**Revolving centre for lathe tailstocks, Morse taper 3**

**Who needs it and why**
- Turners in repair and small-batch shops support the free end of long work from the tailstock. A fixed point rubs and burns the centre hole, so they need a live centre, whose point turns with the work.
- It is a middle-priced product: cost matters, but not ahead of accuracy.

**Fits into**
- Quill: Morse 3, DIN 228 form A, with M12 end thread. The taper is 23.825 mm at the gauge line and narrows 0.0502 mm per mm; the shank ends 81 mm behind the line. The tailstock screw ejects the centre by pushing on the shank's end.
- Work: 60° centre holes to DIN 332, and bored ends up to 20 mm.

**Size**
- At most 90 mm in front of the gauge line, 60 mm across and 1 kg.
- For tool access, the first 28 mm behind the tip stays within 30 mm across.

**Loads and duty**
- Work of 400 kg, half of it carried here, together with a tailstock push of 400 kg (3.9 kN).
- Static safety of 2 or more in every bearing, with both loads on.
- 3,000 rpm; top load and top speed need not coincide.
- 2,000 hours at half loads and 500 rpm.

**Accuracy**
- Run-out at the point: 0.015 mm at most under tailstock push.
- End play: 0.02 mm at most.
- The point moves 0.05 mm at most under a 500 N side cut.

**Environment and care**
- Coolant, chips and wood dust.
- No greasing or adjustment by the user. A service shop must be able to open it and regrind the point.
- Nothing outside that can catch a sleeve.

**Volume and maker**
- 10,000 a year.
- We are a general toolmaker with machining, grinding, presswork and heat treatment. Regular suppliers cover castings, forgings, mouldings, sheet metal, coatings and standard parts.

**Design reasoning**

**What the point has to carry**

Half of 400 kg is 1.96 kN sideways. I place it a quarter of the way up the cone, 5.6 mm behind the tip. The tailstock adds 3.9 kN endwise. The body stands still in the quill, so its bending is steady; the spindle's bending reverses every turn.

**Design decisions**

1. **The second radial bearing goes inside the shank.**
   - The front bearing's middle is 43.6 mm behind the side load, and the tail bearing is 60 mm further back. On simple supports the front carries 1.96 × (1 + 43.6/60) = 3.38 kN and the tail 1.42 kN.
   - The alternative keeps both in the head. Even stretched to the 90 mm limit, the head gives only about 31 mm between them. The front load rises to 4.7 kN, which leaves a static safety of 2.0 with nothing in hand, and the longer head adds about 0.18 kg.

2. **Thrust gets its own bearing.**
   - A 3004 double-row angular contact bearing (20 × 42 × 16, static rating 9.6 kN) takes the front side load with a safety of 9.6/3.38 = 2.8. A deep-groove bearing of the same bore and outside, rated near 5 kN, would reach only 1.5.
   - If the 3004 also took the thrust, its equivalent load would be about 3.38 + 0.65 × 3.9 = 5.9 kN, and the safety 1.6. A 25 × 52 mm bearing could carry both, but with the 5 mm of wall that this head has it needs 62 mm across, over the limit, and its own axial clearance becomes end play.
   - So a 51104 thrust ball bearing (20 × 35 × 10, 29 kN static) sits behind the 3004. The 3004's outer ring slides in its bore with 1.5 mm free behind it, so the thrust passes it by.

3. **Needles at the tail.** The shank is about 22 mm across there. A slim 6801 ball bearing on a 12 mm bore is 21 mm outside and would leave well under 1 mm of wall. An HK1210 drawn cup is 16 mm outside and leaves 3 mm. Its safety is 6.2/1.42, or just over 4.3. The spindle runs directly on the needles and is free to grow endwise.

4. **A graded spacer sets the end play.** An adjusting nut would need locking and could work loose. Instead the stack is gauged and a spacer of 1.45 to 1.75 mm is picked to leave 0 to 0.01 mm. The spacer also backs the thrust washer: the ball circle is about 27.5 mm across, but the 3004's inner ring ends at 26.5 mm. The 30 mm spacer reaches past both.

5. **The cap is pressed in.**
   - A screwed cap needs a thread larger than the 42 mm bearing. M44 would leave 0.3 mm of wall at the 44.6 mm mouth. A larger head would cure that, but the cap would still need spanner holes and locking.
   - The pressed cap shares the bearing's bore, with 0.06 mm of interference. Its spigot end keeps the outer ring in. Thrust runs away from it, so it carries no working load.

6. **The spindle is one piece of 100Cr6, hardened right through to about 60 HRC.**
   - The needles need a hard track, and a point that is hard throughout can be reground without cutting through a case.
   - The nose is 26 mm across, which covers 20 mm bored ends and stays within the 30 mm access limit.
   - The highest plain bending stress is at the front of the 16.5 mm neck: 1.42 kN × 40 mm / 441 mm³ = 130 MPa. The sharpest notch is the 19.4 mm undercut at the shoulder, with about 100 MPa nominal and an estimated 210 to 220 MPa at the notch. The steel endures about 450 MPa.

7. **The head closes round its bearings at 52 mm.** A 60 mm head would add π/4 × (60² − 52²) × 38 mm of steel, or 0.21 kg, and use up the mass limit. A 12° cone slims the front for tool access. It also thins the mouth's wall to 1.3 mm, where the cap's fit causes 0.06/42 × 210,000 = 300 MPa, or about 400 MPa when tolerances bring the interference near 0.08 mm. Hardened 42CrMo4 carries that, as it yields at 650 MPa or more.

8. **Three barriers at the front, one at the rear.** A 0.25 mm gap between cap and spindle stops chips. Behind it a 26 × 37 × 7 seal has a dust lip and a sprung grease lip. An M12 plug with thread locker closes the shank. At the shank's end it would fill the thread and shut out a draw-bar, so the thread runs 40 mm deep and the 12 mm plug sits at its inner end. Less the 3 mm centre bore, that leaves 25 mm of free thread, about twice its diameter. At 3,000 rpm the lip speed is π × 0.026 × 3,000/60 = 4.1 m/s, which suits NBR, good for about 8 m/s at this size.

**Making the four turned and pressed shapes**

- **Body:** drop-forged, turned, hardened, blackened and ground. A plain 52 mm bar 124 mm long weighs 2.1 kg, while the body's solid outline needs about 0.8 kg. At 10,000 a year that pays for dies. The forging needs draft, radii and machining stock. Grinding needs the relief behind the front seat and the 3 mm run-out behind the needle cup.
- **Spindle:** turned from bar in two set-ups, hardened and ground. The undercut gives the wheel room at the shoulder. Turning cuts about 0.24 kg from a 26 mm bar, against 1.2 kg for a body cut from bar, so forging dies would have far less to save.
- **Cap:** turned from tube, since most of its middle is open, then blackened and oiled. Spigot and flange seat are cut in one holding.
- **Spacer:** blanked from strip, hardened, and ground on both faces to its grade.
- **Bought:** three bearings, seal, M12 × 12 set screw and grease.

**Closing it up from the front**

1. Gauge the parts, pair each body with a 3004 and pick the spacer.
2. Press the needle cup in from the front with a stepped mandrel that stops on the head's floor. Gauge the fitted cup, pair it with a spindle and grease it.
3. Press the 3004 onto the spindle by its inner ring. Add the spacer, then the thrust bearing's shaft washer. Grease holds its cage and housing washer on.
4. Slide this group into the head. The outer ring is about 9 mm into its seat before the tail meets the needles, and a 30° funnel guides the housing washer home.
5. Press the seal into the cap, pass it over the point on a sleeve, and press the cap down to its flange.
6. Fit the plug last, so that air can escape. Turn it in until the thread's shallow last turns stop it, and wipe the locker off the free thread.
7. Run in, then grind the point as it turns on its own bearings. This takes the errors of the fits out of the run-out.

**Check against the brief**

| Target | Verdict |
|---|---|
| Morse 3 shank, 60° point, 20 mm bored ends | Met; the shank has 23.825 mm at the gauge line, narrows 0.0502 mm per mm and ends 81 mm behind it, and the 60° cone reaches 26 mm |
| M12 end thread | Met; 25 mm of it is free for a draw-bar |
| Ejection by the tailstock screw | To be tested |
| 90 mm in front of gauge line | Met, 79.2 mm |
| 60 mm across | Met, 52 mm |
| Access: 28 mm within 30 mm | Met, 32.2 mm at 26 mm |
| 1 kg | Met, 0.8 kg |
| Static safety 2 with both loads | Met by calculation: 2.8 front, 4.3 tail, 7.4 thrust. Spindle tilt may load the worst thrust ball 2.6 times the mean, which still leaves 2.9 |
| 3,000 rpm | Lip speed suits; warmth to be tested |
| 2,000 h at half loads, 500 rpm | To be tested; the thrust bearing is the shortest-lived, at an estimated 3,800 h with tilt counted |
| Run-out 0.015 mm | To be tested; final grinding aims at 0.01 mm |
| End play 0.02 mm | Met by selection, 0.01 mm at most |
| 0.05 mm under 500 N | To be tested; estimate 0.04 mm |
| Sealing | To be tested |
| No user care; service and regrinding | Provided for: with the plug out, a rod through the 10.2 mm bore drives the spindle out; dismantling to be tested |
| Nothing to catch a sleeve | Met; smooth and round outside |
| Middle price | Not costed |

**Trade-offs I accept, and one open point**

- With both top loads on at 500 rpm, tilt cuts the thrust bearing's life to roughly 470 h.
- Full side load moves the point an estimated 0.17 mm. The slim nose and the Morse 3 shank leave little to gain.
- Unloaded, the tip can shake by about 0.02 mm; tailstock push steadies it.
- The flat on the shank's end is a ring only from 15 to 16 mm across. A smaller ejecting screw bears on the centre seat. One of about 10.2 to 12.5 mm passes the seat and presses on the thread's first turn, which it may bruise. One slender enough to enter the open thread runs in 28 mm before it meets the plug, and may run out of travel first. This one I don't accept: ejection stays open and needs testing on several tailstocks. Where a screw falls short or bruises the thread, the free thread must get an M12 push screw, taken out for a draw-bar; it isn't in the model yet.
- If the 3004's inner ring stays behind during service, it needs a puller.

design.py (build123d, millimetres) builds the pieces and their assembly, and ends with product, the parts list, where each made piece names the folder of its shop programs. Its other words: bodies: what moves as one, the first standing still; joins: how the copies of a body hold; joints: a tree, each at 0 in the pose drawn; order: each copy with the way it comes from, and how far; show: about six seconds of the product at work; stands: false if it is held, hung or bolted down; mounted: what a wall, door or bench holds; part_of: the larger machine; yearly: how many are made in a year; spec: the ratings, loads, sizes and flows of such a product; fills: oil, gas, sand, potting or vacuum in a vessel, not drawn.

FILE: design.py
"""Revolving lathe centre, Morse taper 3. Each piece is turned about its own z, which points to the shank's end."""
from math import radians, tan

from build123d import *


LENGTH = 160.2

# Bought parts: bore, outside, width
BALL_ID, BALL_OD, BALL_W, BALL_R = 20, 42, 16, 0.6  # double-row angular contact ball bearing 3004
INNER_RING_OD, OUTER_RING_ID, BALLS_SUNK = 26.5, 36, 0.5
THRUST_OD, THRUST_W, THRUST_WASHER = 35, 10, 3  # thrust ball bearing 51104
LOOSE_WASHER_ID, CAGE_ID, CAGE_OD = 21, 21.5, 33.5
NEEDLE_ID, NEEDLE_OD, NEEDLE_W = 12, 16, 10  # drawn-cup needle bearing HK1210
SEAL_OD, SEAL_W = 37, 7  # shaft seal with dust lip, DIN 3760 AS
PLUG_D, PLUG_PITCH, PLUG_L = 12, 1.75, 12  # set screw in the Morse 3 end thread
SOCKET_AF, SOCKET_L = 6, 4.7

# Fits, on the diameter
JOURNAL_FIT, CUP_FIT, CAP_FIT = 0.01, 0.02, 0.06  # interference on the main journal (k5), the needle cup (N6) and the cap (t6)
SEAT_PLAY, NEEDLE_PLAY = 0.005, 0.01  # bodies are paired by gauge with their outer rings, and tails with the fitted cups
LEAD_ANGLE = 15  # of the lead-ins to all fits

# Body, from its front face
HEAD_D, HEAD_L = 52, 38  # the back face lies where the Morse shank begins
CONE_L, CONE_ANGLE, FRONT_CHAMFER = 18, 12, 0.6
BAND_END, BACK_STEP, BACK_R = 30, 0.5, 7  # the ground band runs out over a step
ROOT_R = 1.5
GAUGE_D, TAPER, TAPER_IN, TAPER_OUT = 23.825, 0.0502, 81, 5  # Morse 3 shank, DIN 228 form A
END_D, END_L, END_R = 19, 4, 1.5
BODY_L = HEAD_L + TAPER_OUT + TAPER_IN
GAUGE_Z, TAPER_END = BODY_L - TAPER_IN, BODY_L - END_L
FRONT_D = HEAD_D - 2 * CONE_L * tan(radians(CONE_ANGLE))
BACK_D = HEAD_D - 2 * BACK_STEP

# Cap, from its front face
CAP_D, CAP_FACE_D, CAP_BEVEL_L, FLANGE_L = 43, 37, 3, 4
CAP_GAP = 0.25  # round the spindle; keeps chips out
SPIGOT_L, SPIGOT_LEAD = 5, 0.5  # pressed into the bearing's bore until the flange seats
CAP_RELIEF_W, CAP_RELIEF_D = 0.8, 41.6
SEAL_DEPTH, SEAL_LEAD = 7.3, 0.7

# Spacer: backs the shaft washer (29 at least) and sets the end play to 0.01 at most
SPACER_ID, SPACER_OD = 20.1, 30
SPACER_W = 1.5  # ground in grades from 0.05 under to 0.25 over, and picked for each gauged stack

# Bearing stack and bores, from the body's front face
BALL_Z = SPIGOT_L
SPACER_Z = BALL_Z + BALL_W
THRUST_Z = SPACER_Z + SPACER_W
FLOOR_Z = THRUST_Z + THRUST_W
SEAT_D, SEAT_LEAD = BALL_OD + SEAT_PLAY, 0.4
STEP_Z, RELIEF_W, RELIEF_D = SPACER_Z + 1.5, 2, 42.6  # the outer ring stays clear of this step
CHAMBER_D, FUNNEL_ANGLE = 38, 30  # room for the shaft washer; a funnel leads the housing washer home
RECESS_D, RECESS_L = 35.3, 2.5
PASSAGE_D, DRILL_POINT = 17.5, 140
NEEDLE_Z, NEEDLE_LEAD, RUN_OUT = 68, 1, 3  # a drawn cup takes no shoulder; the wheel runs out behind it
PASSAGE_END, NEEDLE_SEAT_END = NEEDLE_Z - 2 * NEEDLE_LEAD, NEEDLE_Z + NEEDLE_W + RUN_OUT
PLUG_DEPTH = 40  # the thread's shallow last turns stop the plug here
PLUG_SUNK = PLUG_DEPTH - PLUG_L  # leaves the thread behind the plug free for a draw-bar
END_BORE_D, END_BORE_L, END_SINK_D = 12.5, 3, 15  # the grinder's 60 degree centre seat lies clear of the thread
THROUGH_D = 10.2  # tap drill; a rod through it drives the spindle out

# Spindle, from its tip
POINT_ANGLE, NOSE_D = 60, 26  # for centre holes to DIN 332
TIP_D = 0.2  # a land in place of a needle-sharp tip
CHAMFER = 0.5  # the shoulder touches the inner ring only
UNDERCUT_W, UNDERCUT_DEPTH, UNDERCUT_R = 2.5, 0.3, 0.8  # DIN 509 E
JOURNAL_L, NECK_D, STEP_ANGLE = 23, 16.5, 20
TAIL_L, TAIL_LEAD = 12.5, 1.5
CENTRE_D, CENTRE_ANGLE = 3, 60  # centre hole in the tail

# Places along the axis, from the tip
BODY_X = LENGTH - BODY_L
CAP_X, CAP_L = BODY_X - FLANGE_L, FLANGE_L + SPIGOT_L
SHOULDER_X = BODY_X + BALL_Z
SPINDLE_L = BODY_X + NEEDLE_Z + NEEDLE_W + TAIL_LEAD
POINT_L = (NOSE_D - TIP_D) / 2 / tan(radians(POINT_ANGLE / 2))
JOURNAL_D, TAIL_D, NEEDLE_SEAT_D = BALL_ID + JOURNAL_FIT, NEEDLE_ID, NEEDLE_OD - CUP_FIT
JOURNAL_END, TAIL_X = SHOULDER_X + JOURNAL_L, SPINDLE_L - TAIL_L
UNDERCUT_D = JOURNAL_D - 2 * UNDERCUT_DEPTH
CAP_BORE, SPIGOT_D = NOSE_D + 2 * CAP_GAP, SEAT_D + CAP_FIT


def taper_d(z):
    """The Morse taper's diameter at z on the body."""
    return GAUGE_D - TAPER * (z - GAUGE_Z)


def cone_l(big, small, angle=LEAD_ANGLE):
    """The length of a cone between two diameters, at that angle a side."""
    return (big - small) / 2 / tan(radians(angle))


def flare(length):
    """By how much a lead-in of that length changes the diameter."""
    return 2 * length * tan(radians(LEAD_ANGLE))


# Where the cones begin and end
FUNNEL_Z = FLOOR_Z - RECESS_L - cone_l(CHAMBER_D, RECESS_D, FUNNEL_ANGLE)
NEEDLE_MOUTH_D = NEEDLE_SEAT_D + flare(NEEDLE_LEAD)
NEEDLE_MOUTH_Z = PASSAGE_END + cone_l(PASSAGE_D, NEEDLE_MOUTH_D, DRILL_POINT / 2)
END_SINK_Z, CENTRE_END = BODY_L - cone_l(END_SINK_D, END_BORE_D, CENTRE_ANGLE / 2), SPINDLE_L - cone_l(CENTRE_D, 0, CENTRE_ANGLE / 2)
UNDERCUT_END = SHOULDER_X + UNDERCUT_W - cone_l(JOURNAL_D, UNDERCUT_D)
NECK_X, NECK_END = JOURNAL_END + cone_l(JOURNAL_D, NECK_D, STEP_ANGLE), TAIL_X - cone_l(NECK_D, TAIL_D, STEP_ANGLE)


def turn(*outline, mode=Mode.ADD):
    """Revolves an outline of (diameter, z) about z."""
    with BuildSketch(Plane.XZ) as section:
        Polygon(*[(d / 2, z) for d, z in outline], align=None)
    revolve(section.sketch, Axis.Z, mode=mode)


def ring(inside, outside, start, end, mode=Mode.ADD):
    turn((inside, start), (outside, start), (outside, end), (inside, end), mode=mode)


def bore(d, start, end):
    ring(0, d, start, end, Mode.SUBTRACT)


def drill(d, start, end, point=DRILL_POINT):
    """A bore that ends in the drill's point."""
    turn((0, start), (d, start), (d, end), (0, end + cone_l(d, 0, point / 2)), mode=Mode.SUBTRACT)


def sink(big, start, small, end):
    """A countersink or lead-in."""
    turn((0, start), (big, start), (small, end), (0, end), mode=Mode.SUBTRACT)


def rim(piece, d, z):
    """The round edge of diameter d at z."""
    circles = piece.edges().filter_by(GeomType.CIRCLE)
    return min(circles, key=lambda e: abs(2 * e.radius - d) + abs(e.arc_center.Z - z))


def make_body():
    with BuildPart() as body:
        # Head
        turn((0, 0), (FRONT_D, 0), (HEAD_D, CONE_L), (HEAD_D, BAND_END),
             (BACK_D, BAND_END + BACK_STEP), (BACK_D, HEAD_L), (0, HEAD_L))
        chamfer(rim(body, FRONT_D, 0), FRONT_CHAMFER)
        fillet(rim(body, BACK_D, HEAD_L), BACK_R)
        # Shank, with a relieved end for the tailstock screw to push on
        turn((0, HEAD_L), (taper_d(HEAD_L), HEAD_L), (taper_d(TAPER_END), TAPER_END),
             (END_D, TAPER_END + cone_l(taper_d(TAPER_END), END_D, 45)), (END_D, BODY_L), (0, BODY_L))
        fillet(rim(body, taper_d(HEAD_L), HEAD_L), ROOT_R)
        fillet(rim(body, END_D, BODY_L), END_R)
        # One bore for the cap and the 3004, whose outer ring slides
        bore(SEAT_D, 0, STEP_Z)
        sink(SEAT_D + flare(SEAT_LEAD), 0, SEAT_D, SEAT_LEAD)
        bore(RELIEF_D, STEP_Z - RELIEF_W, STEP_Z)
        # Seat of the 51104: the floor takes all the thrust
        bore(CHAMBER_D, STEP_Z, FUNNEL_Z)
        sink(CHAMBER_D, FUNNEL_Z, RECESS_D, FLOOR_Z - RECESS_L)
        bore(RECESS_D, STEP_Z, FLOOR_Z)
        # Seat of the HK1210
        drill(PASSAGE_D, FLOOR_Z, PASSAGE_END)
        drill(NEEDLE_SEAT_D, FLOOR_Z, NEEDLE_SEAT_END)
        sink(NEEDLE_MOUTH_D, NEEDLE_MOUTH_Z, NEEDLE_SEAT_D, NEEDLE_MOUTH_Z + NEEDLE_LEAD)
        # Plug thread and centre seat
        bore(THROUGH_D, NEEDLE_Z, BODY_L)
        bore(PLUG_D, BODY_L - PLUG_DEPTH, BODY_L)
        bore(END_BORE_D, BODY_L - END_BORE_L, BODY_L)
        sink(END_SINK_D, BODY_L, END_BORE_D, END_SINK_Z)
    return body.part


def make_spindle():
    with BuildPart() as spindle:
        # Point, seal land and shoulder
        turn((0, 0), (TIP_D, 0), (NOSE_D, POINT_L), (NOSE_D, SHOULDER_X), (0, SHOULDER_X))
        chamfer(rim(spindle, NOSE_D, SHOULDER_X), CHAMFER)
        # Undercut, main journal, neck and tail journal with its lead-in
        turn((0, SHOULDER_X), (UNDERCUT_D, SHOULDER_X), (UNDERCUT_D, UNDERCUT_END),
             (JOURNAL_D, SHOULDER_X + UNDERCUT_W), (JOURNAL_D, JOURNAL_END), (NECK_D, NECK_X), (NECK_D, NECK_END),
             (TAIL_D, TAIL_X), (TAIL_D, SPINDLE_L - TAIL_LEAD), (TAIL_D - flare(TAIL_LEAD), SPINDLE_L), (0, SPINDLE_L))
        fillet(rim(spindle, UNDERCUT_D, SHOULDER_X), UNDERCUT_R)
        # Centre hole
        turn((0, SPINDLE_L), (CENTRE_D, SPINDLE_L), (0, CENTRE_END), mode=Mode.SUBTRACT)
    return spindle.part


def make_cap():
    with BuildPart() as cap:
        # Flange
        turn((0, 0), (CAP_FACE_D, 0), (CAP_D, CAP_BEVEL_L), (CAP_D, FLANGE_L), (0, FLANGE_L))
        # Spigot, with a relief under the flange; its end keeps the outer ring in
        turn((0, FLANGE_L), (SPIGOT_D, FLANGE_L), (SPIGOT_D, CAP_L - SPIGOT_LEAD), (SPIGOT_D - flare(SPIGOT_LEAD), CAP_L), (0, CAP_L))
        ring(CAP_RELIEF_D, CAP_D, FLANGE_L, FLANGE_L + CAP_RELIEF_W, Mode.SUBTRACT)
        # Bore, and the seal's seat (H8) with its lead-in
        bore(CAP_BORE, 0, CAP_L)
        bore(SEAL_OD, CAP_L - SEAL_DEPTH, CAP_L)
        sink(SEAL_OD + flare(SEAL_LEAD), CAP_L, SEAL_OD, CAP_L - SEAL_LEAD)
    return cap.part


def make_spacer():
    with BuildPart() as spacer:
        with BuildSketch():
            Circle(SPACER_OD / 2)
            Circle(SPACER_ID / 2, mode=Mode.SUBTRACT)
        extrude(amount=SPACER_W)
    return spacer.part


def make_inner_ring():
    with BuildPart() as inner:
        ring(BALL_ID, INNER_RING_OD, 0, BALL_W)
        fillet([rim(inner, BALL_ID, z) for z in (0, BALL_W)], BALL_R)
    return inner.part


def make_outer_ring():
    with BuildPart() as outer:
        ring(OUTER_RING_ID, BALL_OD, 0, BALL_W)
        fillet([rim(outer, BALL_OD, z) for z in (0, BALL_W)], BALL_R)
        ring(INNER_RING_OD + 0.1, OUTER_RING_ID, BALLS_SUNK, BALL_W - BALLS_SUNK)
    return outer.part


def make_shaft_washer():
    with BuildPart() as washer:
        ring(BALL_ID, THRUST_OD, 0, THRUST_WASHER)
    return washer.part


def make_housing_washer():
    """With the ball cage that lies on it."""
    with BuildPart() as washer:
        ring(LOOSE_WASHER_ID, THRUST_OD, THRUST_W - THRUST_WASHER, THRUST_W)
        ring(CAGE_ID, CAGE_OD, THRUST_WASHER, THRUST_W - THRUST_WASHER)
    return washer.part


def make_needle_bearing():
    with BuildPart() as needles:
        ring(NEEDLE_ID + NEEDLE_PLAY, NEEDLE_OD, 0, NEEDLE_W)
    return needles.part


def make_seal():
    """The sprung lip faces the bearings and the dust lip the point; both press on the spindle, and the rubber jacket is oversize."""
    jacket, lip, dust_lip, heel, back = SEAL_OD + 0.2, NOSE_D - 0.4, NOSE_D - 0.1, NOSE_D + 1.2, NOSE_D + 3.2
    with BuildPart() as seal:
        ring(SEAL_OD - 3, jacket, 0, SEAL_W)
        ring(back, jacket, 0, 1.5)
        turn((dust_lip, 0.3), (back, 0), (back, 6), (heel, 6), (lip, 5), (heel, 3), (heel, 1.5))
        with Locations((0, 0, 4.7)):
            Torus(back / 2 + 0.4, 0.8)  # garter spring
    return seal.part


def make_plug():
    with BuildPart() as plug:
        ring(0, PLUG_D, -PLUG_L, 0)
        chamfer(rim(plug, PLUG_D, -PLUG_L), 0.6)
        with BuildSketch():
            RegularPolygon(SOCKET_AF / 2, 6, major_radius=False)
        extrude(amount=-SOCKET_L, mode=Mode.SUBTRACT)
    return plug.part


AXIS_Z = HEAD_D / 2


def at(x):
    """On the centre's axis, x behind the tip."""
    return Location((x, 0, AXIS_Z), (0, 90, 0))


if __name__ == "__main__":
    assembly = Compound(children=[
        at(BODY_X) * make_body(),  # Body-1
        at(0) * make_spindle(),  # Spindle-1
        at(CAP_X) * make_cap(),  # Cap-1
        at(BODY_X + SPACER_Z) * make_spacer(),  # Spacer-1
        at(SHOULDER_X) * make_inner_ring(),  # Bearing inner ring-1
        at(SHOULDER_X) * make_outer_ring(),  # Bearing outer ring-1
        at(BODY_X + THRUST_Z) * make_shaft_washer(),  # Thrust shaft washer-1
        at(BODY_X + THRUST_Z) * make_housing_washer(),  # Thrust housing washer-1
        at(BODY_X + NEEDLE_Z) * make_needle_bearing(),  # Needle bearing-1
        at(SHOULDER_X - SEAL_DEPTH) * make_seal(),  # Lip seal-1
        at(LENGTH - PLUG_SUNK) * make_plug(),  # Plug-1
    ])

FRONT, REAR, TIP = [-1, 0, 0], [1, 0, 0], [0, 0, AXIS_Z]
BEARING_STEEL = {"material": "bearing steel 100Cr6", "finish": "steel"}
BALL_BEARING = {"bought": "double-row angular contact ball bearing 3004, 20 x 42 x 16", **BEARING_STEEL}  # C 14.5 kN, C0 9.6 kN
THRUST_BEARING = {"bought": "thrust ball bearing 51104, 20 x 35 x 10", **BEARING_STEEL}  # C 15 kN, C0 29 kN
NEEDLE_BEARING = {"bought": "drawn-cup needle bearing HK1210, 12 x 16 x 10", **BEARING_STEEL}  # C 4.9 kN, C0 6.2 kN

product = {
    "name": "MT3 live centre",
    "yearly": 10000,
    "pieces": {
        "Body": {"folder": "body", "material": "alloy steel 42CrMo4", "finish": "polished steel", "threads": [
            {"male": False, "d": PLUG_D, "pitch": PLUG_PITCH, "from": [0, 0, BODY_L - END_BORE_L], "to": [0, 0, BODY_L - PLUG_DEPTH]}]},
        "Spindle": {"folder": "spindle", "material": "bearing steel 100Cr6", "finish": "polished steel"},
        "Cap": {"folder": "cap", "material": "steel C45", "finish": "blackened steel"},
        "Spacer": {"folder": "spacer", "material": "steel C45", "finish": "steel"},
        "Bearing inner ring": {**BALL_BEARING, "grams": 28},
        "Bearing outer ring": {**BALL_BEARING, "grams": 62},
        "Thrust shaft washer": {**THRUST_BEARING, "grams": 14},
        "Thrust housing washer": {**THRUST_BEARING, "grams": 24},
        "Needle bearing": {**NEEDLE_BEARING, "grams": 5},
        "Lip seal": {"bought": "radial shaft seal DIN 3760 AS 26 x 37 x 7, NBR", "material": "rubber NBR", "finish": "black rubber", "grams": 7},
        "Plug": {"bought": f"ISO4026 M{PLUG_D}x{PLUG_L}"},
    },
    "bodies": {
        "housing": ["Body-1", "Cap-1", "Lip seal-1", "Bearing outer ring-1", "Thrust housing washer-1", "Needle bearing-1", "Plug-1"],
        "spindle": ["Spindle-1", "Bearing inner ring-1", "Spacer-1", "Thrust shaft washer-1"],
    },
    "joins": [
        ["Bearing inner ring-1", "Spindle-1", "press"],
        ["Thrust shaft washer-1", "Spindle-1", "press"],
        ["Needle bearing-1", "Body-1", "press"],
        ["Lip seal-1", "Cap-1", "press"],
        ["Cap-1", "Body-1", "press"],
        ["Plug-1", "Body-1", "glue"],  # screwed in, with thread locker
    ],
    "joints": [{"name": "spin", "type": "hinge", "on": "housing", "moves": "spindle", "at": [SHOULDER_X + BALL_W / 2, 0, AXIS_Z], "axis": REAR}],
    "order": [
        {"put": ["Body-1"]},
        {"put": ["Needle bearing-1"], "from": FRONT, "travel": 90},  # on a mandrel that the passage guides and the floor stops
        {"group": "spindle", "steps": [
            {"put": ["Spindle-1"]},
            {"put": ["Bearing inner ring-1", "Bearing outer ring-1"], "from": REAR, "travel": 80},
            {"put": ["Spacer-1"], "from": REAR, "travel": 70},
            {"put": ["Thrust shaft washer-1", "Thrust housing washer-1"], "from": REAR, "travel": 70}]},  # grease holds cage and washer on
        {"put": ["@spindle"], "from": FRONT, "travel": 90},  # the outer ring pilots the tail into the needles
        {"group": "cap", "steps": [
            {"put": ["Cap-1"]},
            {"put": ["Lip seal-1"], "from": REAR, "travel": 15}]},
        {"put": ["@cap"], "from": FRONT, "travel": 50},  # the lips pass over a sleeve; a hollow ram presses the flange home
        {"put": ["Plug-1"], "from": REAR, "travel": 50},  # last, so that air escapes until then
        # The centre is then run in and held by its taper, and the point is finish-ground as it turns on its own bearings
    ],
    "show": [{"move": {"spin": 2160}, "seconds": 6, "steady": True}],
    "fills": [{"in": "Body-1", "of": "lithium grease", "litres": 0.003}],
    "stands": False,
    "mounted": ["Body-1"],  # by its taper, in the quill
    "part_of": "lathe tailstock",
    "spec": {
        "size": [LENGTH, HEAD_D, HEAD_D],
        "grams": 800,  # estimated from the sizes
        "rpm": 3000,  # top speed
        "mates": [["Body-1", "MT3 shank"]],
        # Top loads; the static safety is 2.8 at the front bearing, 4.3 at the tail and 7 in thrust
        "loads": [
            {"on": "Spindle-1", "newtons": 3900, "way": REAR, "at": TIP},
            {"on": "Spindle-1", "newtons": 1960, "way": [0, 0, -1], "at": [POINT_L / 4, 0, AXIS_Z]},
        ],
    },
}
